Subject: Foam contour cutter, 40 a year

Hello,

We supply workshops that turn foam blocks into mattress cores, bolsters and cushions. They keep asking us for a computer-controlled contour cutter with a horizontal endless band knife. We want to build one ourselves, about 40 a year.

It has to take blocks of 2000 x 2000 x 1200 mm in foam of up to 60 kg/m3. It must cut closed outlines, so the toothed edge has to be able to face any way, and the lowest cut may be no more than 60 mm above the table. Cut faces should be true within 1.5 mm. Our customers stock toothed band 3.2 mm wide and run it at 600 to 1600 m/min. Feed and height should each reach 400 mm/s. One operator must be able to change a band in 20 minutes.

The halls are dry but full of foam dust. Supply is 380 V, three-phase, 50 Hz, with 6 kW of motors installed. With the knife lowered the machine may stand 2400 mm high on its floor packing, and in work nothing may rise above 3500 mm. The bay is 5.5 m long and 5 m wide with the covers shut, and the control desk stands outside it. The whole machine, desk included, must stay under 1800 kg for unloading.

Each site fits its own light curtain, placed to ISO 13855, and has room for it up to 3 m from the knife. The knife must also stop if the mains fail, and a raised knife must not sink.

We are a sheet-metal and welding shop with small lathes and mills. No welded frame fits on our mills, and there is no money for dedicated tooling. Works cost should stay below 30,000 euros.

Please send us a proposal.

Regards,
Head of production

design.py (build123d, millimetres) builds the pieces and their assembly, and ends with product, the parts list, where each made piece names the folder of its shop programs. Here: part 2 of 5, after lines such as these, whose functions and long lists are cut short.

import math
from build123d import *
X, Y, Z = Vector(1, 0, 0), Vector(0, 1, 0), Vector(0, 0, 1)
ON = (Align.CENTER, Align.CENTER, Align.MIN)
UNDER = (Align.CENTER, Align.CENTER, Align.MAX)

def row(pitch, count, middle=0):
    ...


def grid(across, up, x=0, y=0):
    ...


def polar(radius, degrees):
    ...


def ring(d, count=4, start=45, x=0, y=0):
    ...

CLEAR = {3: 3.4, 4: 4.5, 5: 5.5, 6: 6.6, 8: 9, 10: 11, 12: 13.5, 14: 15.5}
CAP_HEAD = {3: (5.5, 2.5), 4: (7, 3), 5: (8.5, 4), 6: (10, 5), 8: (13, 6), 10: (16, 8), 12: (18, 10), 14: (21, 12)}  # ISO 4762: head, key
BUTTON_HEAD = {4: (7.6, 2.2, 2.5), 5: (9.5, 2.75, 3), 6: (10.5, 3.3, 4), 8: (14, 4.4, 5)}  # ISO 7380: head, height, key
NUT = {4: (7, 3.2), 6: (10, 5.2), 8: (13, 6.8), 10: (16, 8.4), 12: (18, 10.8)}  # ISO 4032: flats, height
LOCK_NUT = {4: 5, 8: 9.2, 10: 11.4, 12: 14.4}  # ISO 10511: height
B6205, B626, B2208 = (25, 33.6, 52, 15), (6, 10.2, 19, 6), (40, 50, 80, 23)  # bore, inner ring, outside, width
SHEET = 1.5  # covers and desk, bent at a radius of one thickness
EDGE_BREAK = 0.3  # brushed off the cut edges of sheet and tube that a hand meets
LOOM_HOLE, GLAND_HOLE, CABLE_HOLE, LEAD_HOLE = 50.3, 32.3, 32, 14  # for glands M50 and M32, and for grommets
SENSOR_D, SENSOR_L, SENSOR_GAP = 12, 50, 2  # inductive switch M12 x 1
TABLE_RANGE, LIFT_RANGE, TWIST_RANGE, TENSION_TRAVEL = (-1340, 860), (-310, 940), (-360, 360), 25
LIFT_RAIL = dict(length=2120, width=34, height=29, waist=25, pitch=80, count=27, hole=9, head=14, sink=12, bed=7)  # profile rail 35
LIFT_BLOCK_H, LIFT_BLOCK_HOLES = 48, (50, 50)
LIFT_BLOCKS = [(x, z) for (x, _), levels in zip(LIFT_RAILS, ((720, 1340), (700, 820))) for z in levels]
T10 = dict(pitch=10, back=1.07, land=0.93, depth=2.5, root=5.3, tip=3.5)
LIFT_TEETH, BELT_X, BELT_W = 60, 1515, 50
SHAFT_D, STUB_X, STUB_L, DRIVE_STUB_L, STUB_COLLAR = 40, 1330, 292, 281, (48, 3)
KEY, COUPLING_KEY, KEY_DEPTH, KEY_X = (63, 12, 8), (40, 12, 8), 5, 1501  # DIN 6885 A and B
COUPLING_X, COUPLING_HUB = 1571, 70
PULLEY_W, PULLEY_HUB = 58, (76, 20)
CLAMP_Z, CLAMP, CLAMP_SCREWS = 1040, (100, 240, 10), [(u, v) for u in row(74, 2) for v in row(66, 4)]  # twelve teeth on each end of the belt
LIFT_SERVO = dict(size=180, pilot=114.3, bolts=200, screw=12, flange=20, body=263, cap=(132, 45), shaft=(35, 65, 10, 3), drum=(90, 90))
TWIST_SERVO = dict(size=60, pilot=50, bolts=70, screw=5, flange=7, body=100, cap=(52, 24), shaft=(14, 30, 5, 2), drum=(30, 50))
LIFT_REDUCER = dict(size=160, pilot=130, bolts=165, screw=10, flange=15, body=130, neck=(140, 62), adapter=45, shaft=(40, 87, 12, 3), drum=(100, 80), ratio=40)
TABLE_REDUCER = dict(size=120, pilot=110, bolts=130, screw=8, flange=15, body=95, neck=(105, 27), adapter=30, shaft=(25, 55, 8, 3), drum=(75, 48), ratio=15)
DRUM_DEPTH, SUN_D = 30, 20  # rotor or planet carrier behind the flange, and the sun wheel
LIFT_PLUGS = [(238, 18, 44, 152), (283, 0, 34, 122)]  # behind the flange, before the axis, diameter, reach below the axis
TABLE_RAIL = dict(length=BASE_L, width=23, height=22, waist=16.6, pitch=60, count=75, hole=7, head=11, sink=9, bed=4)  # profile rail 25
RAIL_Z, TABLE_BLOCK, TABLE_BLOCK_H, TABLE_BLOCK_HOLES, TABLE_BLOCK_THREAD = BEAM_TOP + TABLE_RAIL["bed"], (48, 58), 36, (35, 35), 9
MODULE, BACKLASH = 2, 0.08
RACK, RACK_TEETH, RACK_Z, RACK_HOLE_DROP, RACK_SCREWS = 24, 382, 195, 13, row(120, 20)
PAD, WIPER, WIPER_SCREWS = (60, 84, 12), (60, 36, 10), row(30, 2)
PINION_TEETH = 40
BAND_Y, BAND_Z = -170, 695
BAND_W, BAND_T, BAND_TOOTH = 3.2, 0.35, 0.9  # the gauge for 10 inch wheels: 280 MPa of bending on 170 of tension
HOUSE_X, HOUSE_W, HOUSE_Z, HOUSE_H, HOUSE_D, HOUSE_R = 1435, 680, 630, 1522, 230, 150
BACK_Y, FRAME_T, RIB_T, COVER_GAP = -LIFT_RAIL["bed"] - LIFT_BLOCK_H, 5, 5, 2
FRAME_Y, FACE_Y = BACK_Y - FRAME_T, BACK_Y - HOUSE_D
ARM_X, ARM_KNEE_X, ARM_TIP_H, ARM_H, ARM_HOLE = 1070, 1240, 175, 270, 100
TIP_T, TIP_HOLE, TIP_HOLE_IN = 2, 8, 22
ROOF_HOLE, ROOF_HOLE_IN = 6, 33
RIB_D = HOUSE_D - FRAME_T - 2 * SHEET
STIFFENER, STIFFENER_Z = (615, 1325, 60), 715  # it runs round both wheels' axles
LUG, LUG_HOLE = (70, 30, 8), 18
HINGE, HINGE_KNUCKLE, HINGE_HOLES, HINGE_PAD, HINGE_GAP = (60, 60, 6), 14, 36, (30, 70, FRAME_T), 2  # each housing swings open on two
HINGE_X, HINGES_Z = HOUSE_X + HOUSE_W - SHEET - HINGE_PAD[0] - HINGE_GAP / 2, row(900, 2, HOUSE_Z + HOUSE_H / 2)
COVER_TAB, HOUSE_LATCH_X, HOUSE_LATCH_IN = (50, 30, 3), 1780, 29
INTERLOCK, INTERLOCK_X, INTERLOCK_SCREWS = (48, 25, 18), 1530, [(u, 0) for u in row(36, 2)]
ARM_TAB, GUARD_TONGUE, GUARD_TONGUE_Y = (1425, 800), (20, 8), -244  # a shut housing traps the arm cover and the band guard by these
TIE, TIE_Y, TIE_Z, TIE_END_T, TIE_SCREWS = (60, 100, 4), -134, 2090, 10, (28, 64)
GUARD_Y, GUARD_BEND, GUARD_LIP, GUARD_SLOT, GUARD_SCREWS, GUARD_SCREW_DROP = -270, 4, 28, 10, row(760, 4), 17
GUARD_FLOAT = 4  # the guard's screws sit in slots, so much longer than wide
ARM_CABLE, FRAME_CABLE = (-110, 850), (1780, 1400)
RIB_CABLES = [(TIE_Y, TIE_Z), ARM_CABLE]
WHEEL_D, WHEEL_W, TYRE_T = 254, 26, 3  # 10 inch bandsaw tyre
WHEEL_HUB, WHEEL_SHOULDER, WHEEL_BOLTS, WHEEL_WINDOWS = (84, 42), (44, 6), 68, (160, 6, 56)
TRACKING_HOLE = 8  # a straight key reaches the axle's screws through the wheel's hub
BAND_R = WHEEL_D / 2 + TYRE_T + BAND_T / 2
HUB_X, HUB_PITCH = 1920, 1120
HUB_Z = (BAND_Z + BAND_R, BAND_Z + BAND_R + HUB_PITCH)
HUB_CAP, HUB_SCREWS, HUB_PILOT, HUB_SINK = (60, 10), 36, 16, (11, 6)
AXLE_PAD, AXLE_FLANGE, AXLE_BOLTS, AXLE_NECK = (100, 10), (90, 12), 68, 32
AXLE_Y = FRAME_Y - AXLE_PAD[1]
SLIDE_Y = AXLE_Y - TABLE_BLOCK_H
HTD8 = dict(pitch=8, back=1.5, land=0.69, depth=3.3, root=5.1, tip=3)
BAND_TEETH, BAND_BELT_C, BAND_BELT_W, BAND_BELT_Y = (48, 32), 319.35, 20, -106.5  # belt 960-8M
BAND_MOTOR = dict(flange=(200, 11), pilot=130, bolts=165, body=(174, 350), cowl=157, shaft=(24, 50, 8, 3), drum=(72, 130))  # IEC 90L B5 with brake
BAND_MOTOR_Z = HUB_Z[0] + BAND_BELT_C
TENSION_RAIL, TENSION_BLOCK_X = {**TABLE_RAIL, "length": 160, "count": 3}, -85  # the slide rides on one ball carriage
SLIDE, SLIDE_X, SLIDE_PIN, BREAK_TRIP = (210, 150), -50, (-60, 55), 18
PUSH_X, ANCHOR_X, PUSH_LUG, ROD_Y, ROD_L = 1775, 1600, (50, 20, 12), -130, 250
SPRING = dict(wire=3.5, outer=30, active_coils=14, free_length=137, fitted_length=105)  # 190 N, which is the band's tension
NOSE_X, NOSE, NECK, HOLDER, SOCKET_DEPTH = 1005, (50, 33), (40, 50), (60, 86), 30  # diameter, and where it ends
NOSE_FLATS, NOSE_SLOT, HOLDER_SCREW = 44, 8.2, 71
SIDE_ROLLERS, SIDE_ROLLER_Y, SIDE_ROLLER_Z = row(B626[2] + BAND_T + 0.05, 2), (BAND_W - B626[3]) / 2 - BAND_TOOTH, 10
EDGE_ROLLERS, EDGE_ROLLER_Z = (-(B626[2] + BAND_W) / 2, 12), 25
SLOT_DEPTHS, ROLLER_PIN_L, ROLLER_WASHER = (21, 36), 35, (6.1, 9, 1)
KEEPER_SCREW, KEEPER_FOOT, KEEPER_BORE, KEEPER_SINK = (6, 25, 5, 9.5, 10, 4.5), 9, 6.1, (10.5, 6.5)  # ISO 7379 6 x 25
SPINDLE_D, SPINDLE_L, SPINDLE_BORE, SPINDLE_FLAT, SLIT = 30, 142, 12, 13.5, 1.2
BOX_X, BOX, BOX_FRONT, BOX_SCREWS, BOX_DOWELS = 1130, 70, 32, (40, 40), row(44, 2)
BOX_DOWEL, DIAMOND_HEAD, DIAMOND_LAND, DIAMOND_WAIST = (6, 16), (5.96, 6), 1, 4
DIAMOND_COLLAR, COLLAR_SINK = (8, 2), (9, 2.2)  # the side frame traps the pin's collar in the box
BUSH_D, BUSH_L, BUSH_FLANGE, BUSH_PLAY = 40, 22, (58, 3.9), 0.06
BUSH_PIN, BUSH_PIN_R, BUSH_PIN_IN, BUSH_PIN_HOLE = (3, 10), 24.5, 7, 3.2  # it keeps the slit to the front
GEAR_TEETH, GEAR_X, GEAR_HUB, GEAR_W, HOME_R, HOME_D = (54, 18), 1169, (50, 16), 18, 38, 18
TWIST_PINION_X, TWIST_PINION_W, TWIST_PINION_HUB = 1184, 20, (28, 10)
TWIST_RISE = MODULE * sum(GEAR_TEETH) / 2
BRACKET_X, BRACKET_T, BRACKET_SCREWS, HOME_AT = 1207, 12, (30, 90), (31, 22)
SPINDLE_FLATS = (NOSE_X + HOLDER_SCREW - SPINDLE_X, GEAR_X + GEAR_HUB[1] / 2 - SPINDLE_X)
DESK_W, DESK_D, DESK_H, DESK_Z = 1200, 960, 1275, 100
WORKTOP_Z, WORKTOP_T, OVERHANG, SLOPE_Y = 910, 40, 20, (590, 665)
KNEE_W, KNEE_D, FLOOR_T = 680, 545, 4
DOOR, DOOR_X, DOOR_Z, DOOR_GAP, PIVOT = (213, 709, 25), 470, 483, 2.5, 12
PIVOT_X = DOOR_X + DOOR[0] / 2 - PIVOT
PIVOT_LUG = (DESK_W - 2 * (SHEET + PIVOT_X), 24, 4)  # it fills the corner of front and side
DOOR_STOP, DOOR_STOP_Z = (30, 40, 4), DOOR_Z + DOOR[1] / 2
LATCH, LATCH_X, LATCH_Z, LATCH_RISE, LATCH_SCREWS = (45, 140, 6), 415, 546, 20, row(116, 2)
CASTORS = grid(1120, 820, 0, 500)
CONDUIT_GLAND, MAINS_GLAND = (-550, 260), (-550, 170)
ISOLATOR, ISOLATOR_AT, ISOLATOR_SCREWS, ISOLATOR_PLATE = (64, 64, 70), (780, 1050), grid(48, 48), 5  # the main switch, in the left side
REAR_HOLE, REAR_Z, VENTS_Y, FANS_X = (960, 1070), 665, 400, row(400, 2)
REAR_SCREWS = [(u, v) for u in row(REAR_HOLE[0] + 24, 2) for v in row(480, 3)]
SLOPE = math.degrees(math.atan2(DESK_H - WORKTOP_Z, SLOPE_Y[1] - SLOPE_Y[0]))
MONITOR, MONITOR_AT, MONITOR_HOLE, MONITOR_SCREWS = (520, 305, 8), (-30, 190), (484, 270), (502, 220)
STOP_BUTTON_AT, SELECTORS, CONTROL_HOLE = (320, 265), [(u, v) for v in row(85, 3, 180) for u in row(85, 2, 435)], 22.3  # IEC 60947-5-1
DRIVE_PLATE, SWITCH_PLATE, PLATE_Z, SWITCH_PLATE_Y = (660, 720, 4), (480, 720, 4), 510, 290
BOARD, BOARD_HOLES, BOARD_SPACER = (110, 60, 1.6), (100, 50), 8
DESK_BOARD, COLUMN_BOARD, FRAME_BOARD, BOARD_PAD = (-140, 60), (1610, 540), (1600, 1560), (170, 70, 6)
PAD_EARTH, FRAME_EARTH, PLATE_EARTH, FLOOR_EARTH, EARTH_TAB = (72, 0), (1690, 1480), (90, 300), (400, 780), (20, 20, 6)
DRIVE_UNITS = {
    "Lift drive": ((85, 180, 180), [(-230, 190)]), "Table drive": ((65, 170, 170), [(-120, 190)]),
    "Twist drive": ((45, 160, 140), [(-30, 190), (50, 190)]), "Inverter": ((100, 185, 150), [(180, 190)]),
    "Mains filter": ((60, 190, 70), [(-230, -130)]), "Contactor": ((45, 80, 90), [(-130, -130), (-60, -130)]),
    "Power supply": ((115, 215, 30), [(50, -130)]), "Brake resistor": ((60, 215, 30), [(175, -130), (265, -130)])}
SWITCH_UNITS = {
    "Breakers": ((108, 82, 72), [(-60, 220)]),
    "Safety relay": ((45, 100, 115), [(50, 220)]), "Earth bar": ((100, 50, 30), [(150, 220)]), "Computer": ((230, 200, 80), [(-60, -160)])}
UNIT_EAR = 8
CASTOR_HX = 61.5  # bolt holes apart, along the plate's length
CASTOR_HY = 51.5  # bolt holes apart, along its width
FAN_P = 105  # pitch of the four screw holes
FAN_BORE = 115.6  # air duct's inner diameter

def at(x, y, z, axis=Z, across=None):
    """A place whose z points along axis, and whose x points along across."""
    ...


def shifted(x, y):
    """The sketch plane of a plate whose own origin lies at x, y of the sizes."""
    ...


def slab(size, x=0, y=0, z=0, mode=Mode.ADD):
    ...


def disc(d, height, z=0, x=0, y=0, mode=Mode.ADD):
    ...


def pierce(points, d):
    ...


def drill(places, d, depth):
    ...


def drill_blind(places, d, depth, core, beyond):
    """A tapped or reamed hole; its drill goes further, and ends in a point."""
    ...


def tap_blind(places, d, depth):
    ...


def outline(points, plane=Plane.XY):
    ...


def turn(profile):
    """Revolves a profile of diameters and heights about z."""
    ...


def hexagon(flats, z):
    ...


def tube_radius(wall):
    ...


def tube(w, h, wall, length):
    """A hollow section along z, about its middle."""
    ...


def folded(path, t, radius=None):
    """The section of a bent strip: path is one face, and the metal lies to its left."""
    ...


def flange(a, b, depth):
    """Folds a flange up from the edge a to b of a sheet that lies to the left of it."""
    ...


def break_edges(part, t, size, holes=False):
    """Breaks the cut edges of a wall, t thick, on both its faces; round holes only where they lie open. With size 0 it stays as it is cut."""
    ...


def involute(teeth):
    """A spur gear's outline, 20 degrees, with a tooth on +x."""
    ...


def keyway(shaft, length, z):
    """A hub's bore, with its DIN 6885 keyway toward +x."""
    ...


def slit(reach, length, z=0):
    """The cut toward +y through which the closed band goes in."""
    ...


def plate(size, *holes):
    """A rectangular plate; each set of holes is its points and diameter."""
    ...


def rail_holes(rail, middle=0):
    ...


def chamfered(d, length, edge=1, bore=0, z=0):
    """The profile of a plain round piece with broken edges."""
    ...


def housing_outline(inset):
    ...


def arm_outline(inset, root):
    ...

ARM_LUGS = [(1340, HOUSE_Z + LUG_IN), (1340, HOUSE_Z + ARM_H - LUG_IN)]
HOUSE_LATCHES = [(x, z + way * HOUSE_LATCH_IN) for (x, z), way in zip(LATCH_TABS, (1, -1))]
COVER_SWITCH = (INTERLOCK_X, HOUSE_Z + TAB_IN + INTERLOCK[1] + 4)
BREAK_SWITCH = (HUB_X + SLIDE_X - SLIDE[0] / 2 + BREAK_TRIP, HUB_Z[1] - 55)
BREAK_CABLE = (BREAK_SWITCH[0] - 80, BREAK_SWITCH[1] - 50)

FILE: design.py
SLIDE_SCREW = (HUB_X + SLIDE_PIN[0], HUB_Z[1] + SLIDE_PIN[1])
BLOCK_SCREWS = [p for x, z in LIFT_BLOCKS for p in grid(*LIFT_BLOCK_HOLES, x, z)]


def side_frame(driven, edge):
    with BuildPart() as part:
        with BuildSketch(shifted(HOUSE_X, BAND_Z)):
            add(housing_outline(COVER_GAP))
            Polygon(*arm_outline(COVER_GAP, HOUSE_X), align=None)
            pierce(BLOCK_SCREWS + grid(*BOX_SCREWS, BOX_X, BAND_Z), CLEAR[8])
            with Locations(*[(BELT_X + u, CLAMP_Z + v) for u, v in CLAMP_SCREWS]):  # the band is levelled over one tooth of the belt
                SlotCenterToCenter(T10["pitch"], CLEAR[8], rotation=90, mode=Mode.SUBTRACT)
            pierce(ARM_LUGS + [(BRACKET_X + BRACKET_T / 2, BAND_Z + v) for v in BRACKET_SCREWS], CLEAR[6])
            pierce([(BOX_X + u, BAND_Z) for u in BOX_DOWELS], 6)
            with Locations(*[(HINGE_X - HINGE_GAP / 2, z) for z in HINGES_Z]):
                Rectangle(HINGE[0], HINGE_PAD[1] + 4 * HINGE_GAP, align=(Align.MIN, Align.CENTER), mode=Mode.SUBTRACT)
            pierce([(HINGE_X - HINGE_HOLES / 2, z + v) for z in HINGES_Z for v in row(HINGE_HOLES, 2)], 5)
            pierce(HOUSE_LATCHES, CONTROL_HOLE)
            pierce([(x + LATCH_RISE + u, z) for x, z in HOUSE_LATCHES for u in LATCH_SCREWS], CLEAR[4])
            with Locations(COVER_SWITCH):
                pierce(INTERLOCK_SCREWS, 4)
            if driven:
                pierce([BREAK_SWITCH], SENSOR_D)
                pierce([BREAK_CABLE], LEAD_HOLE)
                pierce([SLIDE_SCREW], 8)
                pierce([(x, HUB_Z[1]) for x in rail_holes(TENSION_RAIL, HUB_X + TENSION_BLOCK_X)], CLEAR[6])
                pierce(grid(*BOARD_HOLES, *FRAME_BOARD), 3)
                pierce([FRAME_CABLE], LOOM_HOLE)
                pierce([FRAME_EARTH], 4)
                with Locations((HUB_X, BAND_MOTOR_Z)):  # the motor slides to tighten its belt
                    SlotCenterToCenter(8, BAND_MOTOR["pilot"] + 0.4, rotation=90, mode=Mode.SUBTRACT)
                    with Locations(*ring(BAND_MOTOR["bolts"])):
                        SlotCenterToCenter(8, CLEAR[10], rotation=90, mode=Mode.SUBTRACT)
        extrude(amount=FRAME_T)
        break_edges(part, FRAME_T, edge)
    return part.part


def make_left_side_frame(edge=EDGE_BREAK):
    return side_frame(False, edge)


def make_right_side_frame(edge=EDGE_BREAK):
    return side_frame(True, edge)


def band_gate(z, d, gap):
    """A hole round the band, and the slit to the front by which it is changed"""
    pierce([(BAND_Y, z)], d)
    with Locations((BAND_Y, z)):
        Rectangle(HOUSE_D, gap, align=(Align.MAX, Align.CENTER), mode=Mode.SUBTRACT)


def make_frame_rib(edge=EDGE_BREAK):
    with BuildPart() as part:
        with BuildSketch(shifted(BAND_Y, BAND_Z)):
            with Locations((FRAME_Y, HOUSE_Z + COVER_GAP)):
                Rectangle(RIB_D + 1, HOUSE_H - 2 * COVER_GAP, align=(Align.MAX, Align.MIN))
            band_gate(BAND_Z, 10, RIB_T)
            band_gate(HUB_Z[1] + BAND_R, 10, RIB_T)
            pierce(grid(*TIE_SCREWS, TIE_Y, TIE_Z), CLEAR[8])
            pierce(RIB_CABLES, CABLE_HOLE)
            with Locations((GUARD_TONGUE_Y, TIE_Z + TIE[1] / 2)):
                Rectangle(GUARD_TONGUE[0] + 2, TIE[1], align=(Align.CENTER, Align.MIN), mode=Mode.SUBTRACT)
            with Locations((FACE_Y + SHEET, ARM_TAB[1])):
                Rectangle(2 * COVER_TAB[2] + 2, COVER_TAB[1] + 4, mode=Mode.SUBTRACT)
        extrude(amount=RIB_T)
        break_edges(part, RIB_T, edge)
    return part.part


def make_frame_stiffener():
    width, height, depth = STIFFENER
    with BuildPart() as part:
        extrude(folded([(0, -height / 2), (width, -height / 2), (width, height / 2), (0, height / 2)], RIB_T, 8), depth, dir=Z)
    return part.part


def make_tip_plate():
    with BuildPart() as part:
        with BuildSketch(shifted(BAND_Y, BAND_Z)):
            with Locations((FRAME_Y, HOUSE_Z + COVER_GAP)):
                Rectangle(RIB_D, ARM_TIP_H - 2 * COVER_GAP, align=(Align.MAX, Align.MIN))
            band_gate(BAND_Z, ARM_HOLE, TIP_T)
            pierce([(FACE_Y + TIP_HOLE_IN, HOUSE_Z + ARM_TIP_H - TIP_HOLE_IN)], TIP_HOLE)
        extrude(amount=TIP_T)
    return part.part


def make_housing_front(edge=EDGE_BREAK):
    with BuildPart() as part:
        with BuildSketch(shifted(HOUSE_X, BAND_Z)):
            add(housing_outline(0))
            for z in HUB_Z:
                pierce([(HUB_X, z)], HUB_PILOT)
                pierce(ring(HUB_SCREWS, 4, 0, HUB_X, z), CLEAR[6])
        extrude(amount=SHEET)
        break_edges(part, SHEET, edge)
    return part.part


def make_housing_rim(edge=EDGE_BREAK):
    half = HOUSE_H / 2
    with BuildPart() as part:
        extrude(folded([(0, -half), (HOUSE_W, -half), (HOUSE_W, half), (0, half)], SHEET, HOUSE_R - SHEET), HOUSE_D - SHEET, dir=Z)
        break_edges(part, SHEET, edge)
    return part.part


ARM_CORNERS = [(x - ARM_X, z - BAND_Z) for x, z in arm_outline(0, HOUSE_X - COVER_GAP)]


def make_right_arm_roof(edge=EDGE_BREAK):
    knee, tip = [Vector(*corner, HOUSE_D - ROOF_HOLE_IN) for corner in ARM_CORNERS[3:]]
    with BuildPart() as part:
        extrude(folded(ARM_CORNERS[2:], SHEET), HOUSE_D - SHEET, dir=Z)
        break_edges(part, SHEET, edge)
        drill([at(*(knee + tip) / 2, (tip - knee).cross(Z), Z)], ROOF_HOLE, SHEET)
    return part.part


def make_left_arm_roof(edge=EDGE_BREAK):
    with BuildPart() as part:
        add(make_right_arm_roof(edge))
        mirror(about=Plane.YZ, mode=Mode.REPLACE)
    return part.part


def make_left_arm_cover(edge=EDGE_BREAK):
    fold = [(x, z + 2 * SHEET) for x, z in ARM_CORNERS[:2]]
    with BuildPart() as part:
        extrude(outline(fold + ARM_CORNERS[2:]), SHEET, dir=Z)
        flange(*fold, HOUSE_D)
        break_edges(part, SHEET, edge)
    return part.part


def make_right_arm_cover(edge=EDGE_BREAK):
    with BuildPart() as part:
        add(make_left_arm_cover(edge))
        mirror(about=Plane.YZ, mode=Mode.REPLACE)
    return part.part


def make_lug():
    with BuildPart() as part:
        slab(LUG, LUG_HOLE)
        drill([at(0, 0, LUG[2])], 6, LUG[2])
    return part.part


def make_hinge_pad():
    return plate(HINGE_PAD, ([((HINGE_HOLES - HINGE_GAP - HINGE_PAD[0]) / 2, v) for v in row(HINGE_HOLES, 2)], 5))


def make_cover_tab():
    """It takes a latch's tongue, carries the interlock's actuator, or reaches behind a housing's edge."""
    return plate(COVER_TAB, (INTERLOCK_SCREWS, 4))


HUB_CAP_PROFILE = [(0, -4), (HUB_PILOT - 1.3, -4), (HUB_PILOT - 0.3, -3.5), (HUB_PILOT - 0.3, 0), (HUB_CAP[0], 0), *chamfered(*HUB_CAP, 2)[2:5]]


def make_hub_cap():
    with BuildPart() as part:
        turn(HUB_CAP_PROFILE)
        with Locations(*[(u, v, HUB_CAP[1]) for u, v in ring(HUB_SCREWS, 4, 0)]):
            CounterBoreHole(CLEAR[6] / 2, HUB_SINK[0] / 2, HUB_SINK[1])
    return part.part


def round_plate(d, t, pilot, bolts, thread, start=45):
    with BuildPart() as part:
        with BuildSketch():
            Circle(d / 2)
            pierce([(0, 0)], pilot)
            pierce(ring(bolts, 4, start), thread)
        extrude(amount=t)
    return part.part


def make_hub_ring():
    return round_plate(HUB_CAP[0], LUG[2], HUB_PILOT, HUB_SCREWS, 6, 0)


def make_tie_tube():
    """It lies as the sill does."""
    with BuildPart() as part:
        tube(*TIE, 2 * (HOUSE_X - TIE_END_T))
        drill([at(TIE[0] / 2, TIE[1] / 2 - GUARD_SCREW_DROP, x, X) for x in GUARD_SCREWS], 4, TIE[2])
    return part.part


def make_tie_end():
    with BuildPart() as part:
        with BuildSketch():
            RectangleRounded(*TIE[:2], tube_radius(TIE[2]))
            pierce(grid(*TIE_SCREWS), 8)
            pierce([(0, 0)], CABLE_HOLE)
        extrude(amount=TIE_END_T)
    return part.part


def make_band_guard(edge=EDGE_BREAK):
    """The return run's channel: it hooks over the tie tube, its tongues rest in the ribs, and its lip passes before the band."""
    back, top, front = TIE[0] / 2 + SHEET, TIE[1] / 2 + SHEET, GUARD_Y - TIE_Y
    with BuildPart() as part:
        path = [(back, top - GUARD_LIP), (back, top), (front, top), (front, -top), (-TIE[0] / 2 - GUARD_SLOT, -top)]
        extrude(folded(path, SHEET, GUARD_BEND), HOUSE_X - 1, both=True)
        with Locations((GUARD_TONGUE_Y - TIE_Y, top - SHEET / 2)):
            Box(GUARD_TONGUE[0], SHEET, 2 * (HOUSE_X + GUARD_TONGUE[1]))
        break_edges(part, SHEET, edge)
        with BuildSketch(*[Plane(at(back, TIE[1] / 2 - GUARD_SCREW_DROP, x, X, Z)) for x in GUARD_SCREWS]):
            SlotCenterToCenter(GUARD_FLOAT, CLEAR[4])
        extrude(amount=-SHEET, mode=Mode.SUBTRACT)
    return part.part


# ---- Band wheels and tensioner
def make_axle_pad():
    return round_plate(*AXLE_PAD, B6205[0], AXLE_BOLTS, 8)


AXLE_THREAD, AXLE_RELIEF = (20, 1.5, 14), (17.7, 3)  # M20 x 1.5 and its length; the relief's diameter and width


def axle_end(foot_y):
    return foot_y - BAND_Y + B6205[3] - 0.5


def axle_profile(foot_y):
    seat, end = foot_y - BAND_Y - B6205[3], axle_end(foot_y)
    return [(0, -6), (B6205[0] - 2, -6), (B6205[0] - 0.15, -5), (B6205[0] - 0.15, 0), *chamfered(*AXLE_FLANGE, 0.5)[:4],
            (AXLE_NECK + 4, AXLE_FLANGE[1]), (AXLE_NECK, AXLE_FLANGE[1] + 2), (AXLE_NECK, seat),
            (B6205[0] + 0.01, seat), (B6205[0] + 0.01, end - 1), (B6205[0] - 1, end),  # k6, for two bearings 6205
            (AXLE_THREAD[0], end), *chamfered(AXLE_THREAD[0], end + AXLE_THREAD[2], 1.2)[2:5]]


def axle(foot_y):
    """It stands on foot_y, and four tracking screws tilt it either way."""
    with BuildPart() as part:
        turn(axle_profile(foot_y))
        disc(AXLE_THREAD[0] + 1, AXLE_RELIEF[1], axle_end(foot_y), mode=Mode.SUBTRACT)
        disc(*AXLE_RELIEF, axle_end(foot_y))
        drill([at(u, v, AXLE_FLANGE[1]) for u, v in ring(AXLE_BOLTS)], CLEAR[8], AXLE_FLANGE[1])
        drill([at(u, v, AXLE_FLANGE[1]) for u, v in ring(AXLE_BOLTS, 4, 0)], 6, AXLE_FLANGE[1])
    return part.part


def make_wheel_axle():
    return axle(AXLE_Y)


def make_tension_axle():
    return axle(SLIDE_Y)


WHEEL_RIM_Z = (WHEEL_HUB[1] - WHEEL_W) / 2
WHEEL_OUTSIDE = [(WHEEL_HUB[0], 0), (WHEEL_HUB[0] + 4, WHEEL_RIM_Z), *chamfered(WHEEL_D, WHEEL_W, 0.5, z=WHEEL_RIM_Z)[:4],
                 (WHEEL_HUB[0] + 4, WHEEL_RIM_Z + WHEEL_W), WHEEL_HUB]
WHEEL_BORE = [(B6205[2] + 1, WHEEL_HUB[1]), (B6205[2] - 0.02, WHEEL_HUB[1] - 1), (B6205[2] - 0.02, WHEEL_SHOULDER[1]),  # N7, for two bearings 6205
              WHEEL_SHOULDER, (WHEEL_SHOULDER[0], 0)]
WHEEL_GROOVE = (55, 2.15, WHEEL_SHOULDER[1] + 2 * B6205[3])  # DIN 472, 52 x 2


def make_band_wheel():
    circle, count, d = WHEEL_WINDOWS
    with BuildPart() as part:
        turn(WHEEL_OUTSIDE + WHEEL_BORE)
        disc(*WHEEL_GROOVE, mode=Mode.SUBTRACT)
        drill([at(u, v, WHEEL_HUB[1]) for u, v in ring(circle, count, 0)], d, WHEEL_HUB[1])
        drill([at(u, v, WHEEL_HUB[1]) for u, v in ring(WHEEL_BOLTS)], CLEAR[6], WHEEL_HUB[1])
        drill([at(u, v, WHEEL_HUB[1]) for u, v in ring(AXLE_BOLTS, 2, 0)], TRACKING_HOLE, WHEEL_HUB[1])
    return part.part


def make_tension_slide():
    with BuildPart() as part:
        with BuildSketch():
            with Locations((SLIDE_X, 0)):
                RectangleRounded(*SLIDE, 5)
            with Locations(SLIDE_PIN):  # the slot's ends stop the slide
                SlotOverall(2 * TENSION_TRAVEL + 10, 12, mode=Mode.SUBTRACT)
            pierce(grid(*TABLE_BLOCK_HOLES, TENSION_BLOCK_X), CLEAR[6])
            pierce([(0, 0)], B6205[0])
            pierce(ring(AXLE_BOLTS), 8)
        extrude(amount=AXLE_PAD[1])
    return part.part


def rod_lug(foot_y, d):
    """It stands on foot_y, and the spring's rod goes through its origin."""
    width, beyond, t = PUSH_LUG
    with BuildPart() as part:
        slab((foot_y - ROD_Y + beyond, width, t), (foot_y - ROD_Y - beyond) / 2)
        drill([at(0, 0, t)], d, t)
    return part.part


def make_push_lug():
    return rod_lug(SLIDE_Y, 12)


def make_spring_anchor():
    return rod_lug(FRAME_Y, CLEAR[12])


def make_tension_spring():
    with BuildPart() as part:
        disc(SPRING["outer"], SPRING["fitted_length"])
        disc(SPRING["outer"] - 2 * SPRING["wire"], SPRING["fitted_length"], mode=Mode.SUBTRACT)
    return part.part


# ---- Twist heads: z is the band's axis, and +y the front
BOX_BACK, BOX_SLIT, BOX_DEPTHS = FRAME_Y - BAND_Y, 4, (17, 11)


def make_head_box():
    with BuildPart() as part:
        slab((BOX, BOX_BACK + BOX_FRONT, BOX), 0, (BOX_FRONT - BOX_BACK) / 2, -BOX / 2)
        Hole(BUSH_D / 2)
        chamfer(part.edges().filter_by(GeomType.CIRCLE), 0.5)
        slab((BOX_SLIT, BOX_FRONT, BOX), 0, BOX_FRONT / 2, -BOX / 2, Mode.SUBTRACT)
        tap_blind([at(u, -BOX_BACK, v, -Y) for u, v in grid(*BOX_SCREWS)], 8, BOX_DEPTHS[0])
        drill_blind([at(0, -BOX_BACK, v, -Y) for v in BOX_DOWELS], 6, BOX_DEPTHS[1], 5.8, 3)
        drill([at(0, -BOX_BACK, BOX_DOWELS[1], -Y)], *COLLAR_SINK)
        drill_blind([at(0, -BUSH_PIN_R, end * BOX / 2, Z * end) for end in (-1, 1)], BUSH_PIN[0], BUSH_PIN_IN, BUSH_PIN[0] - 0.2, 2)
    return part.part


BUSH_OUTSIDE = [(BUSH_FLANGE[0], -BUSH_FLANGE[1]), (BUSH_FLANGE[0], 0), (BUSH_D - 0.04, 0), *chamfered(BUSH_D - 0.04, BUSH_L, 0.5)[2:4]]
BUSH_BORE = chamfered(BUSH_D, BUSH_L + BUSH_FLANGE[1], 0.5, SPINDLE_D + BUSH_PLAY, -BUSH_FLANGE[1])[4:]


def make_head_bush():
    with BuildPart() as part:
        turn(BUSH_OUTSIDE + BUSH_BORE)
        drill([at(0, -BUSH_PIN_R, 0)], BUSH_PIN_HOLE, BUSH_FLANGE[1])
        slit(BUSH_FLANGE[0], BUSH_L + BUSH_FLANGE[1], -BUSH_FLANGE[1])
    return part.part


SPINDLE_PROFILE, SPINDLE_FLAT_W = chamfered(SPINDLE_D - 0.04, SPINDLE_L, 1, SPINDLE_BORE), 12


def make_spindle():
    with BuildPart() as part:
        turn(SPINDLE_PROFILE)
        with Locations(*[(SPINDLE_FLAT + SPINDLE_D / 2, 0, z) for z in SPINDLE_FLATS]):
            Box(SPINDLE_D, SPINDLE_D, SPINDLE_FLAT_W, mode=Mode.SUBTRACT)
        slit(SPINDLE_D, SPINDLE_L)
    return part.part


HOLDER_OUTSIDE = [*chamfered(*NOSE)[:2], NOSE, (NECK[0], NOSE[1]), NECK, (HOLDER[0], NECK[1]), *chamfered(*HOLDER)[2:4]]
HOLDER_BORE = [(SPINDLE_D + 1, HOLDER[1]), (SPINDLE_D, HOLDER[1] - 0.5), (SPINDLE_D, HOLDER[1] - SOCKET_DEPTH),
               (SPINDLE_BORE, HOLDER[1] - SOCKET_DEPTH), (SPINDLE_BORE, 0)]
ROLLERS = [at(x, SIDE_ROLLER_Y, SIDE_ROLLER_Z, Y) for x in SIDE_ROLLERS] + [at(0, y, EDGE_ROLLER_Z, X) for y in EDGE_ROLLERS]


def make_roller_holder():
    with BuildPart() as part:
        turn(HOLDER_OUTSIDE + HOLDER_BORE)
        with BuildSketch():
            Rectangle(HOLDER[0], HOLDER[0])
            Rectangle(NOSE_FLATS, NOSE_FLATS, mode=Mode.SUBTRACT)
        extrude(amount=NOSE[1], mode=Mode.SUBTRACT)
        slab((HOLDER[0], NOSE_SLOT, SLOT_DEPTHS[0]), 0, SIDE_ROLLER_Y, mode=Mode.SUBTRACT)
        slab((NOSE_SLOT, HOLDER[0], SLOT_DEPTHS[1]), mode=Mode.SUBTRACT)
        drill([place * Pos(0, 0, HOLDER[0] / 2) for place in ROLLERS[:3]], B626[0], HOLDER[0])
        keeper = [ROLLERS[3] * Pos(0, 0, NOSE_FLATS / 2)]
        drill(keeper, *KEEPER_SINK)
        drill(keeper, KEEPER_BORE, NOSE_FLATS / 2 + KEEPER_FOOT)
        drill(keeper, KEEPER_SCREW[2], NOSE_FLATS)
        drill([at(HOLDER[0] / 2, 0, HOLDER_SCREW, X)], 6, HOLDER[0] / 2)
        slit(*HOLDER)
    return part.part


def make_twist_gear():
    """The slit runs out in a tooth gap; the hole opposite is the home mark."""
    hub_d, hub_l = GEAR_HUB
    with BuildPart() as part:
        extrude(Pos(0, 0, hub_l) * involute(GEAR_TEETH[0]), GEAR_W, dir=Z)
        disc(hub_d, hub_l)
        Hole(SPINDLE_D / 2)
        drill([at(0, -HOME_R, hub_l + GEAR_W)], HOME_D, GEAR_W)
        drill([at(hub_d / 2, 0, hub_l / 2, X)], 6, hub_d / 2)
        slit(MODULE * GEAR_TEETH[0], hub_l + GEAR_W)
    return part.part


def make_twist_pinion():
    hub_d, hub_l = TWIST_PINION_HUB
    with BuildPart() as part:
        extrude(involute(GEAR_TEETH[1]), TWIST_PINION_W, dir=Z)
        disc(hub_d, hub_l, TWIST_PINION_W)
        keyway(TWIST_SERVO["shaft"], TWIST_PINION_W + hub_l, 0)
        drill([at(hub_d / 2, 0, TWIST_PINION_W + hub_l / 2, X)], 4, hub_d / 2)
    return part.part


BRACKET = (10, TWIST_RISE + 36, -BOX_BACK, 34)  # from and to, above the band and before it


def make_servo_bracket():
    low, high, back, front = BRACKET
    with BuildPart() as part:
        with BuildSketch():
            with Locations((low, back)):
                Rectangle(high - low, front - back, align=Align.MIN)
            pierce([(TWIST_RISE, 0)], TWIST_SERVO["pilot"])  # servo flange 60
            pierce(ring(TWIST_SERVO["bolts"], x=TWIST_RISE), 5)
            pierce([(HOME_AT[1], -HOME_AT[0])], SENSOR_D)
        extrude(amount=BRACKET_T)
        tap_blind([at(x, back, BRACKET_T / 2, -Y) for x in BRACKET_SCREWS], 6, 16)
    return part.part


# ---- Desk
DESK_IN = DESK_W - 2 * SHEET
DESK_SKYLINE = [(DESK_D, DESK_H), (SLOPE_Y[1], DESK_H), (SLOPE_Y[0], WORKTOP_Z), (-OVERHANG, WORKTOP_Z), (-OVERHANG, WORKTOP_Z - WORKTOP_T)]
REAR_LIP = 30
PANEL = Pos(0, SLOPE_Y[0], WORKTOP_Z) * Rot(SLOPE, 0, 0)
ACROSS = at(0, 0, 0, X, Y)


def make_desk_side(edge=EDGE_BREAK):
    with BuildPart() as part:
        extrude(outline([(0, DESK_Z), (DESK_D, DESK_Z), *DESK_SKYLINE, (0, WORKTOP_Z - WORKTOP_T)]), SHEET, dir=Z)
        break_edges(part, SHEET, edge)
    return part.part


def make_switch_side(edge=EDGE_BREAK):
    """The desk's left side, which carries the main switch."""
    with BuildPart() as part:
        add(make_desk_side(edge))
        middle = at(*ISOLATOR_AT, SHEET)
        drill([middle], CONTROL_HOLE, SHEET)
        drill([middle * Pos(u, v) for u, v in ISOLATOR_SCREWS], CLEAR[4], SHEET)
    return part.part


def make_desk_top():
    """Worktop, sloping panel and roof are one folded sheet."""
    with BuildPart() as part:
        extrude(folded([(DESK_D, DESK_H - REAR_LIP), *DESK_SKYLINE, (SHEET, WORKTOP_Z - WORKTOP_T)], SHEET), DESK_IN / 2, both=True)
        with BuildSketch(Plane(ACROSS.inverse() * PANEL)):
            with Locations(MONITOR_AT):
                RectangleRounded(*MONITOR_HOLE, 2)
            with Locations(*grid(*MONITOR_SCREWS, *MONITOR_AT)):
                Circle(CLEAR[4] / 2)
            with Locations(STOP_BUTTON_AT, *SELECTORS):
                Circle(CONTROL_HOLE / 2)
        extrude(amount=-SHEET, mode=Mode.SUBTRACT)
    return part.part

def make_desk_back(edge=EDGE_BREAK):
    with BuildPart() as part:
        with BuildSketch(shifted(0, DESK_Z)):
            with Locations((0, DESK_Z)):
                Rectangle(DESK_IN, DESK_H - REAR_LIP - DESK_Z, align=(Align.CENTER, Align.MIN))
            with Locations((0, REAR_Z)):
                RectangleRounded(*REAR_HOLE, 10, mode=Mode.SUBTRACT)
                pierce(REAR_SCREWS, 3.2)
            pierce([MAINS_GLAND], GLAND_HOLE)
            pierce([CONDUIT_GLAND], LOOM_HOLE)
        extrude(amount=SHEET)
        break_edges(part, SHEET, edge)
    return part.part


def make_rear_cover(edge=EDGE_BREAK):
    with BuildPart() as part:
        with BuildSketch():
            RectangleRounded(REAR_HOLE[0] + 44, REAR_HOLE[1] + 30, 8)
            pierce(REAR_SCREWS + [p for x in FANS_X for p in grid(FAN_P, FAN_P, x, VENTS_Y)], CLEAR[4])
            for v in row(9, 11):  # air comes in below, and leaves through the fans
                with Locations(*[(x, v - VENTS_Y) for x in row(200, 3)]):
                    SlotOverall(160, 6, mode=Mode.SUBTRACT)
                with Locations(*[(x, v + VENTS_Y) for x in FANS_X]):
                    SlotOverall(int(math.sqrt(FAN_BORE ** 2 - 4 * v ** 2)), 6, mode=Mode.SUBTRACT)
        extrude(amount=SHEET)
        break_edges(part, SHEET, edge)
    return part.part


def make_pedestal_front(edge=EDGE_BREAK):
    with BuildPart() as part:
        with BuildSketch(shifted(DOOR_X, DOOR_Z)):
            with Locations((KNEE_W / 2, DESK_Z)):
                Rectangle((DESK_IN - KNEE_W) / 2, WORKTOP_Z - WORKTOP_T - DESK_Z, align=Align.MIN)
            with Locations((DOOR_X, DOOR_Z)):
                Rectangle(DOOR[0] + 2 * DOOR_GAP, DOOR[1] + 2 * DOOR_GAP, mode=Mode.SUBTRACT)
        extrude(amount=SHEET)
        break_edges(part, SHEET, edge)
    return part.part


def make_knee_well(edge=EDGE_BREAK):
    half = KNEE_W / 2
    with BuildPart() as part:
        extrude(folded([(-half, SHEET), (-half, KNEE_D), (half, KNEE_D), (half, SHEET)], SHEET), WORKTOP_Z - SHEET - DESK_Z, dir=Z)
        break_edges(part, SHEET, edge)
    return part.part


def make_desk_floor():
    with BuildPart() as part:
        with BuildSketch():
            with Locations((0, DESK_D / 2)):
                Rectangle(DESK_IN, DESK_D - 2 * SHEET)
            Rectangle(KNEE_W + 2 * SHEET, 2 * (KNEE_D + SHEET), mode=Mode.SUBTRACT)
            pierce([p for x, y in CASTORS for p in grid(CASTOR_HY, CASTOR_HX, x, y)], CLEAR[8])
            pierce([FLOOR_EARTH], 4)
        extrude(amount=FLOOR_T)
    return part.part


def door(side, edge):
    """Seen from inside; side is the way that its pivots lie."""
    w, h = DOOR[0] / 2 - 2 * SHEET, DOOR[1] / 2 - 2 * SHEET
    left, right = (-DOOR[0] / 2, w) if side > 0 else (-w, DOOR[0] / 2)
    corners = [(left, -h), (right, -h), (right, h), (left, h), (left, -h)]
    x, y = side * (LATCH_X - DOOR_X), LATCH_Z - DOOR_Z
    with BuildPart() as part:
        extrude(outline(corners[:4]), SHEET, dir=Z)
        for k in (0, 2, 2 - side):
            flange(corners[k], corners[k + 1], DOOR[2])
        break_edges(part, SHEET, edge)
        drill([at(side * (PIVOT_X - DOOR_X), end * DOOR[1] / 2, PIVOT, Y * end) for end in (-1, 1)], 5.3, SHEET)
        drill([at(x, y + LATCH_RISE, SHEET)], CONTROL_HOLE, SHEET)
        drill([at(x, y + v, SHEET) for v in LATCH_SCREWS], CLEAR[4], SHEET)
    return part.part


def make_left_door(edge=EDGE_BREAK):
    return door(1, edge)


def make_right_door(edge=EDGE_BREAK):
    return door(-1, edge)


def make_pivot_lug():
    with BuildPart() as part:
        slab(PIVOT_LUG, 0, SHEET + PIVOT_LUG[1] / 2 - PIVOT)
        drill([at(0, 0, PIVOT_LUG[2])], 4, PIVOT_LUG[2])
    return part.part


def make_door_stop():
    return plate(DOOR_STOP)


def make_earth_tab():
    return plate(EARTH_TAB, ([(0, 0)], 4))


def unit_screws(units):
    return [(x, y + v) for size, spots in units.values() for x, y in spots for v in row(size[1] + 2 * UNIT_EAR, 2)]


def plate_screws(size):
    return grid(size[0] - 60, size[1] - 60)


def make_drive_plate():
    return plate(DRIVE_PLATE, (plate_screws(DRIVE_PLATE), CLEAR[6]), ([*unit_screws(DRIVE_UNITS), PLATE_EARTH], 4))


def make_switch_plate():
    return plate(SWITCH_PLATE, (plate_screws(SWITCH_PLATE), CLEAR[6]), ([*unit_screws(SWITCH_UNITS), PLATE_EARTH], 4), (grid(*BOARD_HOLES, *DESK_BOARD), 3))


def make_sensor_board():
    return plate(BOARD, (grid(*BOARD_HOLES), 3.2))


# ---- Bought fasteners and bearings
def shank(d, length):
    return [(0, -length), (d - 1.2, -length), (d, 0.6 - length)]


def make_cap_screw(d, length):
    head, key = CAP_HEAD[d]
    with BuildPart() as part:
        turn(shank(d, length) + [(d, 0), (head, 0), (head, 0.9 * d), (head - 0.2 * d, d), (0, d)])
        extrude(hexagon(key, d), -0.55 * d, mode=Mode.SUBTRACT)
    return part.part


def make_button_screw(d, length):
    head, height, key = BUTTON_HEAD[d]
    with BuildPart() as part:
        turn(shank(d, length) + [(d, 0), (head, 0), (head, 0.15 * height), (0.9 * head, 0.4 * height), (0.5 * head, height), (0, height)])
        extrude(hexagon(key, height), -0.6 * height, mode=Mode.SUBTRACT)
    return part.part


def make_countersunk_screw(d, length):
    with BuildPart() as part:
        turn(shank(d, length) + [(d, -0.62 * d), (2.24 * d, 0), (0, 0)])
        extrude(hexagon(BUTTON_HEAD[d][2], 0), -0.45 * d, mode=Mode.SUBTRACT)
    return part.part


def make_set_screw(d, length):
    with BuildPart() as part:
        turn(shank(d, length) + [(d, 0), (0, 0)])
        extrude(hexagon(d / 2, 0), -d / 2, mode=Mode.SUBTRACT)
    return part.part


def make_shoulder_screw(d, length, thread, thread_l, head, height):
    with BuildPart() as part:
        turn(shank(thread, thread_l) + [(thread, 0), (d - 0.03, 0), (d - 0.03, length), (head, length), (head, length + height), (0, length + height)])
        extrude(hexagon(d / 2, length + height), -0.6 * height, mode=Mode.SUBTRACT)
    return part.part


def make_flanged_screw():
    with BuildPart() as part:
        add(make_button_screw(5, 8))
        disc(11.8, 1)
    return part.part


def make_rod(d, length):
    with BuildPart() as part:
        turn(chamfered(d, length, 0.6, z=-length))
    return part.part


def make_tapping_screw():
    with BuildPart() as part:
        turn([(0, -9.5), (0.8, -9.5), (4.2, -6.1), (4.2, 0), (8, 0), (8, 1.6), (5, 3.1), (0, 3.1)])
        slab((4, 1, 2), z=1.3, mode=Mode.SUBTRACT)
        slab((1, 4, 2), z=1.3, mode=Mode.SUBTRACT)
    return part.part


def make_nut(d, flats, height):
    with BuildPart() as part:
        turn(chamfered(1.16 * flats, height, 0.08 * flats))
        extrude(hexagon(flats, 0), height, mode=Mode.INTERSECT)
        Hole(d / 2)
    return part.part


def make_lock_nut(d):
    flats, height = NUT[d]
    with BuildPart() as part:
        turn([(0, 0), *chamfered(1.16 * flats, height, 0.09 * flats)[:4], (0.94 * flats, height), (0.8 * flats, LOCK_NUT[d]), (0, LOCK_NUT[d])])
        extrude(hexagon(flats, 0), LOCK_NUT[d], mode=Mode.INTERSECT)
        Hole(d / 2)
    return part.part


def make_hex_bolt(d, length):
    flats, height = NUT[d][0], 0.64 * d
    with BuildPart() as part:
        turn(chamfered(1.16 * flats, height, 0.08 * flats))
        extrude(hexagon(flats, 0), height, mode=Mode.INTERSECT)
        turn(shank(d, length) + [(d, 0), (0, 0)])
    return part.part


def make_sleeve(bore, d, length):
    with BuildPart() as part:
        disc(d, length)
        Hole(bore / 2)
    return part.part


def make_dowel(d, length):
    with BuildPart() as part:
        turn(chamfered(d, length, 0.1 * d))
    return part.part


def make_diamond_pin():
    """Its head, from z = 0, bears only on two lands, toward +y and -y."""
    (d, length), (head_d, head_l) = BOX_DOWEL, DIAMOND_HEAD
    shank_d, collar_d, shoulder = d + 0.01, DIAMOND_COLLAR[0], head_l + DIAMOND_COLLAR[1]  # m6
    land_y = math.sqrt(head_d ** 2 - DIAMOND_LAND ** 2) / 2
    half = [(DIAMOND_LAND / 2, -d), (DIAMOND_LAND / 2, -land_y), (DIAMOND_WAIST / 2, 0), (DIAMOND_LAND / 2, land_y), (DIAMOND_LAND / 2, d), (d, d), (d, -d)]
    with BuildPart() as part:
        turn([*chamfered(head_d, head_l)[:2], DIAMOND_HEAD, (collar_d, head_l), (collar_d, shoulder), (shank_d, shoulder), *chamfered(shank_d, length, 0.1 * d)[2:]])
        for side in (-1, 1):
            extrude(outline([(side * u, v) for u, v in half]), head_l, dir=Z, mode=Mode.SUBTRACT)
    return part.part


def make_inner_ring(bearing):
    return make_sleeve(bearing[0], bearing[1], bearing[3])


def make_outer_ring(bearing):
    with BuildPart() as part:
        turn(chamfered(bearing[2], bearing[3], 0.3 if bearing[3] < 10 else 1))
        Hole(bearing[1] / 2 + 0.2)
    return part.part


def make_circlip(bore, d, t):
    with BuildPart() as part:
        add(make_sleeve(bore, d, t))
        slab((0.15 * d, d, t), 0, -d / 2, mode=Mode.SUBTRACT)
    return part.part


def make_key():
    with BuildPart() as part:
        with BuildSketch():
            SlotOverall(*KEY[:2])
        extrude(amount=KEY[2])
    return part.part


def make_coupling(coupling):
    """Two keyed hubs, and the sleeve or disc pack that lets them run out of line, drawn as one"""
    length, middle = coupling["length"], coupling["middle"]
    with BuildPart() as part:
        turn(chamfered(COUPLING_HUB, length, bore=SHAFT_D))
        turn(chamfered(coupling["d"], middle, 2, z=(length - middle) / 2))
        keyway(LIFT_REDUCER["shaft"], length, 0)
        drill([at(COUPLING_HUB / 2, 0, z, X) for z in coupling["screws"]], 8, COUPLING_HUB / 2)
    return part.part


# ---- Bought guides, belts and gearing
def rail_section(rail, play=0):
    w, waist, h = rail["width"] / 2 + play, rail["waist"] / 2 + play, rail["height"]
    half = [(w, -play), (w, 0.45 * h), (waist, 0.58 * h), (waist, 0.68 * h), (w, 0.8 * h), (w, 0.95 * h + play), (w - 0.05 * h, h + play)]
    return outline(half + [(-u, v) for u, v in half[::-1]], Plane.YZ)


def make_rail(rail):
    with BuildPart() as part:
        extrude(rail_section(rail), rail["length"] / 2, both=True)
        with Locations(*[(x, 0, rail["height"]) for x in rail_holes(rail)]):
            CounterBoreHole(rail["hole"] / 2, rail["head"] / 2, rail["sink"], rail["height"])
    return part.part


def make_rail_bed(rail):
    return plate((rail["length"], rail["width"], rail["bed"]), ([(x, 0) for x in rail_holes(rail)], rail["hole"]))


def make_lift_block():
    with BuildPart() as part:
        slab((80, 70, LIFT_BLOCK_H - 7.5), z=7.5)
        slab((112.4, 68, LIFT_BLOCK_H - 10), z=7.5)
        extrude(rail_section(LIFT_RAIL, 0.05), 60, both=True, mode=Mode.SUBTRACT)
        drill([at(u, v, LIFT_BLOCK_H) for u, v in grid(*LIFT_BLOCK_HOLES)], 8, 12)
    return part.part


def make_table_block():
    with BuildPart() as part:
        slab((*TABLE_BLOCK[::-1], TABLE_BLOCK_H - 5.5), z=5.5)
        slab((PAD[1] - 1, 46, TABLE_BLOCK_H - 7), z=5.5)
        extrude(rail_section(TABLE_RAIL, 0.05), PAD[1] / 2, both=True, mode=Mode.SUBTRACT)
        drill([at(v, u, TABLE_BLOCK_H) for u, v in grid(*TABLE_BLOCK_HOLES)], 6, TABLE_BLOCK_THREAD)
    return part.part


def belt_layout(form, teeth, centres):
    """Pitch radii of the two pulleys, the runs' slant, and their length."""
    r1, r2 = [n * form["pitch"] / (2 * math.pi) for n in teeth]
    slant = math.asin((r1 - r2) / centres)
    return r1, r2, slant, centres * math.cos(slant)


def make_belt(form, teeth, centres, width):
    """Round pulleys at the origin and at x = centres."""
    r1, r2, a, run = belt_layout(form, teeth, centres)
    wrap = r2 * (math.pi - 2 * a)
    length = 2 * run + wrap + r1 * (math.pi + 2 * a)

    def point(s, h):
        s %= length
        if s < run:
            return (r1 + h) * math.sin(a) + s * math.cos(a), (r1 + h) * math.cos(a) - s * math.sin(a)
        if s < run + wrap:
            u, v = polar(r2 + h, 90 - math.degrees(a + (s - run) / r2))
            return centres + u, v
        if s < 2 * run + wrap:
            s -= run + wrap
            return centres + (r2 + h) * math.sin(a) - s * math.cos(a), -(r2 + h) * math.cos(a) - s * math.sin(a)
        return polar(r1 + h, math.degrees(a - (s - 2 * run - wrap) / r1) - 90)

    land, tip = -form["land"], -form["land"] - form["depth"]
    tooth = [(-form["root"] / 2, land), (-form["tip"] / 2, tip), (form["tip"] / 2, tip), (form["root"] / 2, land)]
    inside = [point(k * form["pitch"] + u, h) for k in range(round(length / form["pitch"])) for u, h in tooth]
    back = [point(s, form["back"]) for s in (0, run, run + wrap / 2, run + wrap, 2 * run + wrap, (2 * run + wrap + length) / 2)]
    with BuildPart() as part:
        with BuildLine() as loop:
            Line(back[0], back[1])
            ThreePointArc(*back[1:4])
            Line(back[3], back[4])
            ThreePointArc(back[4], back[5], back[0])
        extrude(Pos(0, 0, -width / 2) * Face(loop.wire(), [Wire.make_polygon(inside)]), width, dir=Z)
    return part.part


def toothed_rim(form, teeth, width, phase=0):
    """A flanged timing pulley about its middle, with a groove at the angle phase."""
    r = teeth * form["pitch"] / (2 * math.pi) - form["land"] - 0.03
    floor = r - form["depth"] - 0.2
    groove = [(r, -form["root"] - 0.6), (floor, -form["tip"] - 0.4), (floor, form["tip"] + 0.4), (r, form["root"] + 0.6)]
    points = [polar(radius, phase + 360 * k / teeth + math.degrees(across / 2 / r)) for k in range(teeth) for radius, across in groove]
    extrude(Pos(0, 0, 2 - width / 2) * Face(Wire.make_polygon(points)), width - 4, dir=Z)
    for z in (-width / 2, width / 2 - 2):
        disc(round(2 * r + 7), 2, z)


def make_lift_pulley():
    hub_d, hub_l = PULLEY_HUB
    with BuildPart() as part:
        toothed_rim(T10, LIFT_TEETH, PULLEY_W)
        disc(hub_d, hub_l, -PULLEY_W / 2 - hub_l)
        keyway(LIFT_REDUCER["shaft"], PULLEY_W + hub_l, -PULLEY_W / 2 - hub_l)
        drill([at(hub_d / 2, 0, -(PULLEY_W + hub_l) / 2, X)], 8, hub_d / 2)
    return part.part


def make_lift_idler():
    with BuildPart() as part:
        toothed_rim(T10, LIFT_TEETH, PULLEY_W)
        Hole(WHEEL_SHOULDER[0] / 2)
        drill([at(0, 0, end * PULLEY_W / 2, Z * end) for end in (-1, 1)], B6205[2] - 0.02, B6205[3])
    return part.part


def make_clamp_plate():
    root, tip, depth = T10["root"] / 2 + 0.05, T10["tip"] / 2, T10["depth"] + 0.1
    with BuildPart() as part:
        slab(CLAMP, z=-CLAMP[2])
        with BuildSketch(Plane.YZ):
            with GridLocations(T10["pitch"], 1, CLAMP[1] // T10["pitch"] + 1, 1):
                Polygon((-root, 0), (-tip, -depth), (tip, -depth), (root, 0), align=None)
        extrude(amount=CLAMP[0] / 2, both=True, mode=Mode.SUBTRACT)
        drill([at(u, v, 0) for u, v in CLAMP_SCREWS], 8, CLAMP[2])
    return part.part


BAND_LAYOUT = belt_layout(HTD8, BAND_TEETH, BAND_BELT_C)
MOTOR_HUB = (54, 27)
WHEEL_PULLEY_FACE = BAND_BELT_Y - BAND_Y - WHEEL_HUB[1] / 2


def make_wheel_pulley():
    face = WHEEL_PULLEY_FACE
    with BuildPart() as part:
        toothed_rim(HTD8, BAND_TEETH[0], BAND_BELT_W + 6, 90 - math.degrees(BAND_LAYOUT[2]))
        disc(WHEEL_HUB[0], face)
        disc(WHEEL_SHOULDER[0] - 0.04, 4, face)
        Hole(AXLE_NECK / 2 + 3)
        drill([at(u, v, face) for u, v in ring(WHEEL_BOLTS)], 6, 16)
        with Locations(*ring(AXLE_BOLTS, 2, 0)):
            Hole(TRACKING_HOLE / 2)
    return part.part


def make_motor_pulley():
    _, r2, slant, run = BAND_LAYOUT
    width, (hub_d, hub_l) = BAND_BELT_W + 6, MOTOR_HUB
    with BuildPart() as part:
        toothed_rim(HTD8, BAND_TEETH[1], width, 90 - math.degrees(slant - run / r2))
        disc(hub_d, hub_l, -width / 2 - hub_l)
        keyway(BAND_MOTOR["shaft"], width + hub_l, -width / 2 - hub_l)
        drill([at(hub_d / 2, 0, -(width + hub_l) / 2, X)], 6, hub_d / 2)
    return part.part


def make_rack():
    """Its pitch line is the x axis, with a gap at the origin."""
    pitch, lean = math.pi * MODULE, math.tan(math.radians(20))
    half, gap = pitch * RACK_TEETH / 2, pitch / 4 + BACKLASH / 2
    flank = [(gap - 1.25 * MODULE * lean, -1.25 * MODULE), (gap + MODULE * lean, MODULE)]
    teeth = [(x + u, v) for x in row(pitch, RACK_TEETH - 1) for u, v in [(-u, v) for u, v in flank[::-1]] + flank]
    with BuildPart() as part:
        extrude(Face(Wire.make_polygon([(half, MODULE), (half, MODULE - RACK), (-half, MODULE - RACK), (-half, MODULE), *teeth])), RACK, dir=Z)
        drill([at(x, -RACK_HOLE_DROP, RACK) for x in RACK_SCREWS], CLEAR[6], RACK)
    return part.part


TABLE_PINION_HUB, TABLE_PINION_W, TABLE_PINION_OUT = (56, 20), 22, 14


def make_table_pinion():
    hub_d, hub_l = TABLE_PINION_HUB
    with BuildPart() as part:
        extrude(Pos(0, 0, hub_l) * involute(PINION_TEETH), TABLE_PINION_W, dir=Z)
        disc(hub_d, hub_l)
        keyway(TABLE_REDUCER["shaft"], hub_l + TABLE_PINION_W, 0)
        drill([at(hub_d / 2, 0, hub_l / 2, X)], 6, hub_d / 2)
    return part.part


def make_tyre():
    half, crown = WHEEL_W / 2 - 0.5, WHEEL_D + 2 * TYRE_T
    with BuildPart() as part:
        turn([(WHEEL_D, -half), (crown - 1, -half), (crown, -3), (crown, 3), (crown - 1, half), (WHEEL_D, half)])
    return part.part


def make_band():
    """Its toothed edge, 24 to the inch, is drawn as a bevel"""
    height = HUB_PITCH + 2 * BAND_R
    with BuildPart() as part:
        with BuildSketch(Plane.XY.offset(-BAND_W / 2)):
            RectangleRounded(2 * (HUB_X + BAND_R) + BAND_T, height + BAND_T, BAND_R + BAND_T / 2)
            RectangleRounded(2 * (HUB_X + BAND_R) - BAND_T, height - BAND_T, BAND_R - BAND_T / 2, mode=Mode.SUBTRACT)
        extrude(amount=BAND_W)
        edge = part.faces().sort_by(Axis.Z)[-1]
        chamfer(edge.edges(), 0.45 * BAND_T, BAND_TOOTH, reference=edge)
    return part.part


# ---- Bought motors and reducers: the flange's face is z = 0, and the shaft points to +z
def drum(unit, play=0, mode=Mode.ADD):
    """A motor's rotor or a reducer's planet carrier, or with play the room for it."""
    d, length = unit["drum"]
    disc(d + 2 * play, length + 2 * play, -DRUM_DEPTH - length - play, mode=mode)


def make_rotor(unit):
    d, length, width, rise = unit["shaft"]
    with BuildPart() as part:
        turn(chamfered(d, length + DRUM_DEPTH + 1, 0.5, z=-DRUM_DEPTH - 1))
        drum(unit)
        with BuildSketch(Plane(at(0, 0, 0.56 * length, X, Z))):
            SlotOverall(0.76 * length, width)
        extrude(amount=d / 2 + rise)
    return part.part


def square_case(unit, length):
    """A square flange and a body whose corners are cut back for the screws."""
    size, corners = unit["size"], ring(unit["bolts"])
    with BuildSketch() as face:
        RectangleRounded(size, size, size / 20)
        pierce(corners, CLEAR[unit["screw"]])
    extrude(face.sketch, -unit["flange"])
    notch = size - 2 * corners[0][0] + CAP_HEAD[unit["screw"]][0] + 3
    with BuildSketch(Plane.XY.offset(-unit["flange"])) as body:
        Rectangle(size - 4, size - 4)
        with Locations(*grid(size, size)):
            RectangleRounded(notch, notch, unit["screw"] * 0.8, mode=Mode.SUBTRACT)
    extrude(body.sketch, unit["flange"] - length)


def servo_sockets(servo):
    """Where the power and the encoder cable leave a small servo."""
    return [(0, servo["size"] / 2 + 14, 18 - servo["body"]), (0, servo["cap"][0] / 2 + 14, -servo["body"] - servo["cap"][1] / 2)]


def servo_case(servo):
    size, body, (cap_d, cap_l) = servo["size"], servo["body"], servo["cap"]
    square_case(servo, body)
    disc(servo["pilot"] - 0.04, 3)
    turn(chamfered(cap_d, cap_l + 5, size / 40, z=-body - cap_l))
    for turned in (0, 90, 180, 270):  # flutes along the stator
        with Locations(*[Rot(0, 0, turned) * Pos(size / 2 - 2, y, -(body + servo["flange"]) / 2 + size / 18) for y in row(size / 6, 4)]):
            Box(size / 25, size / 14, body - servo["flange"] - size / 7, mode=Mode.SUBTRACT)
    disc(servo["shaft"][0] + 0.1, 2 * DRUM_DEPTH, -DRUM_DEPTH, mode=Mode.SUBTRACT)
    drum(servo, 0.5, Mode.SUBTRACT)


def make_servo(servo):
    with BuildPart() as part:
        servo_case(servo)
        with Locations(*[at(*spot, Y) for spot in servo_sockets(servo)]):
            Cylinder(8, 22, align=UNDER)
    return part.part


def make_lift_servo():
    """Its two plugs hang toward -x."""
    size = LIFT_SERVO["size"]
    with BuildPart() as part:
        servo_case(LIFT_SERVO)
        with Locations(*[(u, v, -LIFT_SERVO["body"]) for u, v in grid(size - 30, size - 84)]):  # the end shield's screws
            Cylinder(6, 5, align=UNDER)
        for back, before, d, reach in LIFT_PLUGS:
            with Locations(at(-reach, before, -back, X)):
                Cylinder(0.36 * d, reach - 55, align=ON)
                with Locations((0, 0, 26)):
                    Cylinder(d / 2, reach - 81, align=ON)
    return part.part
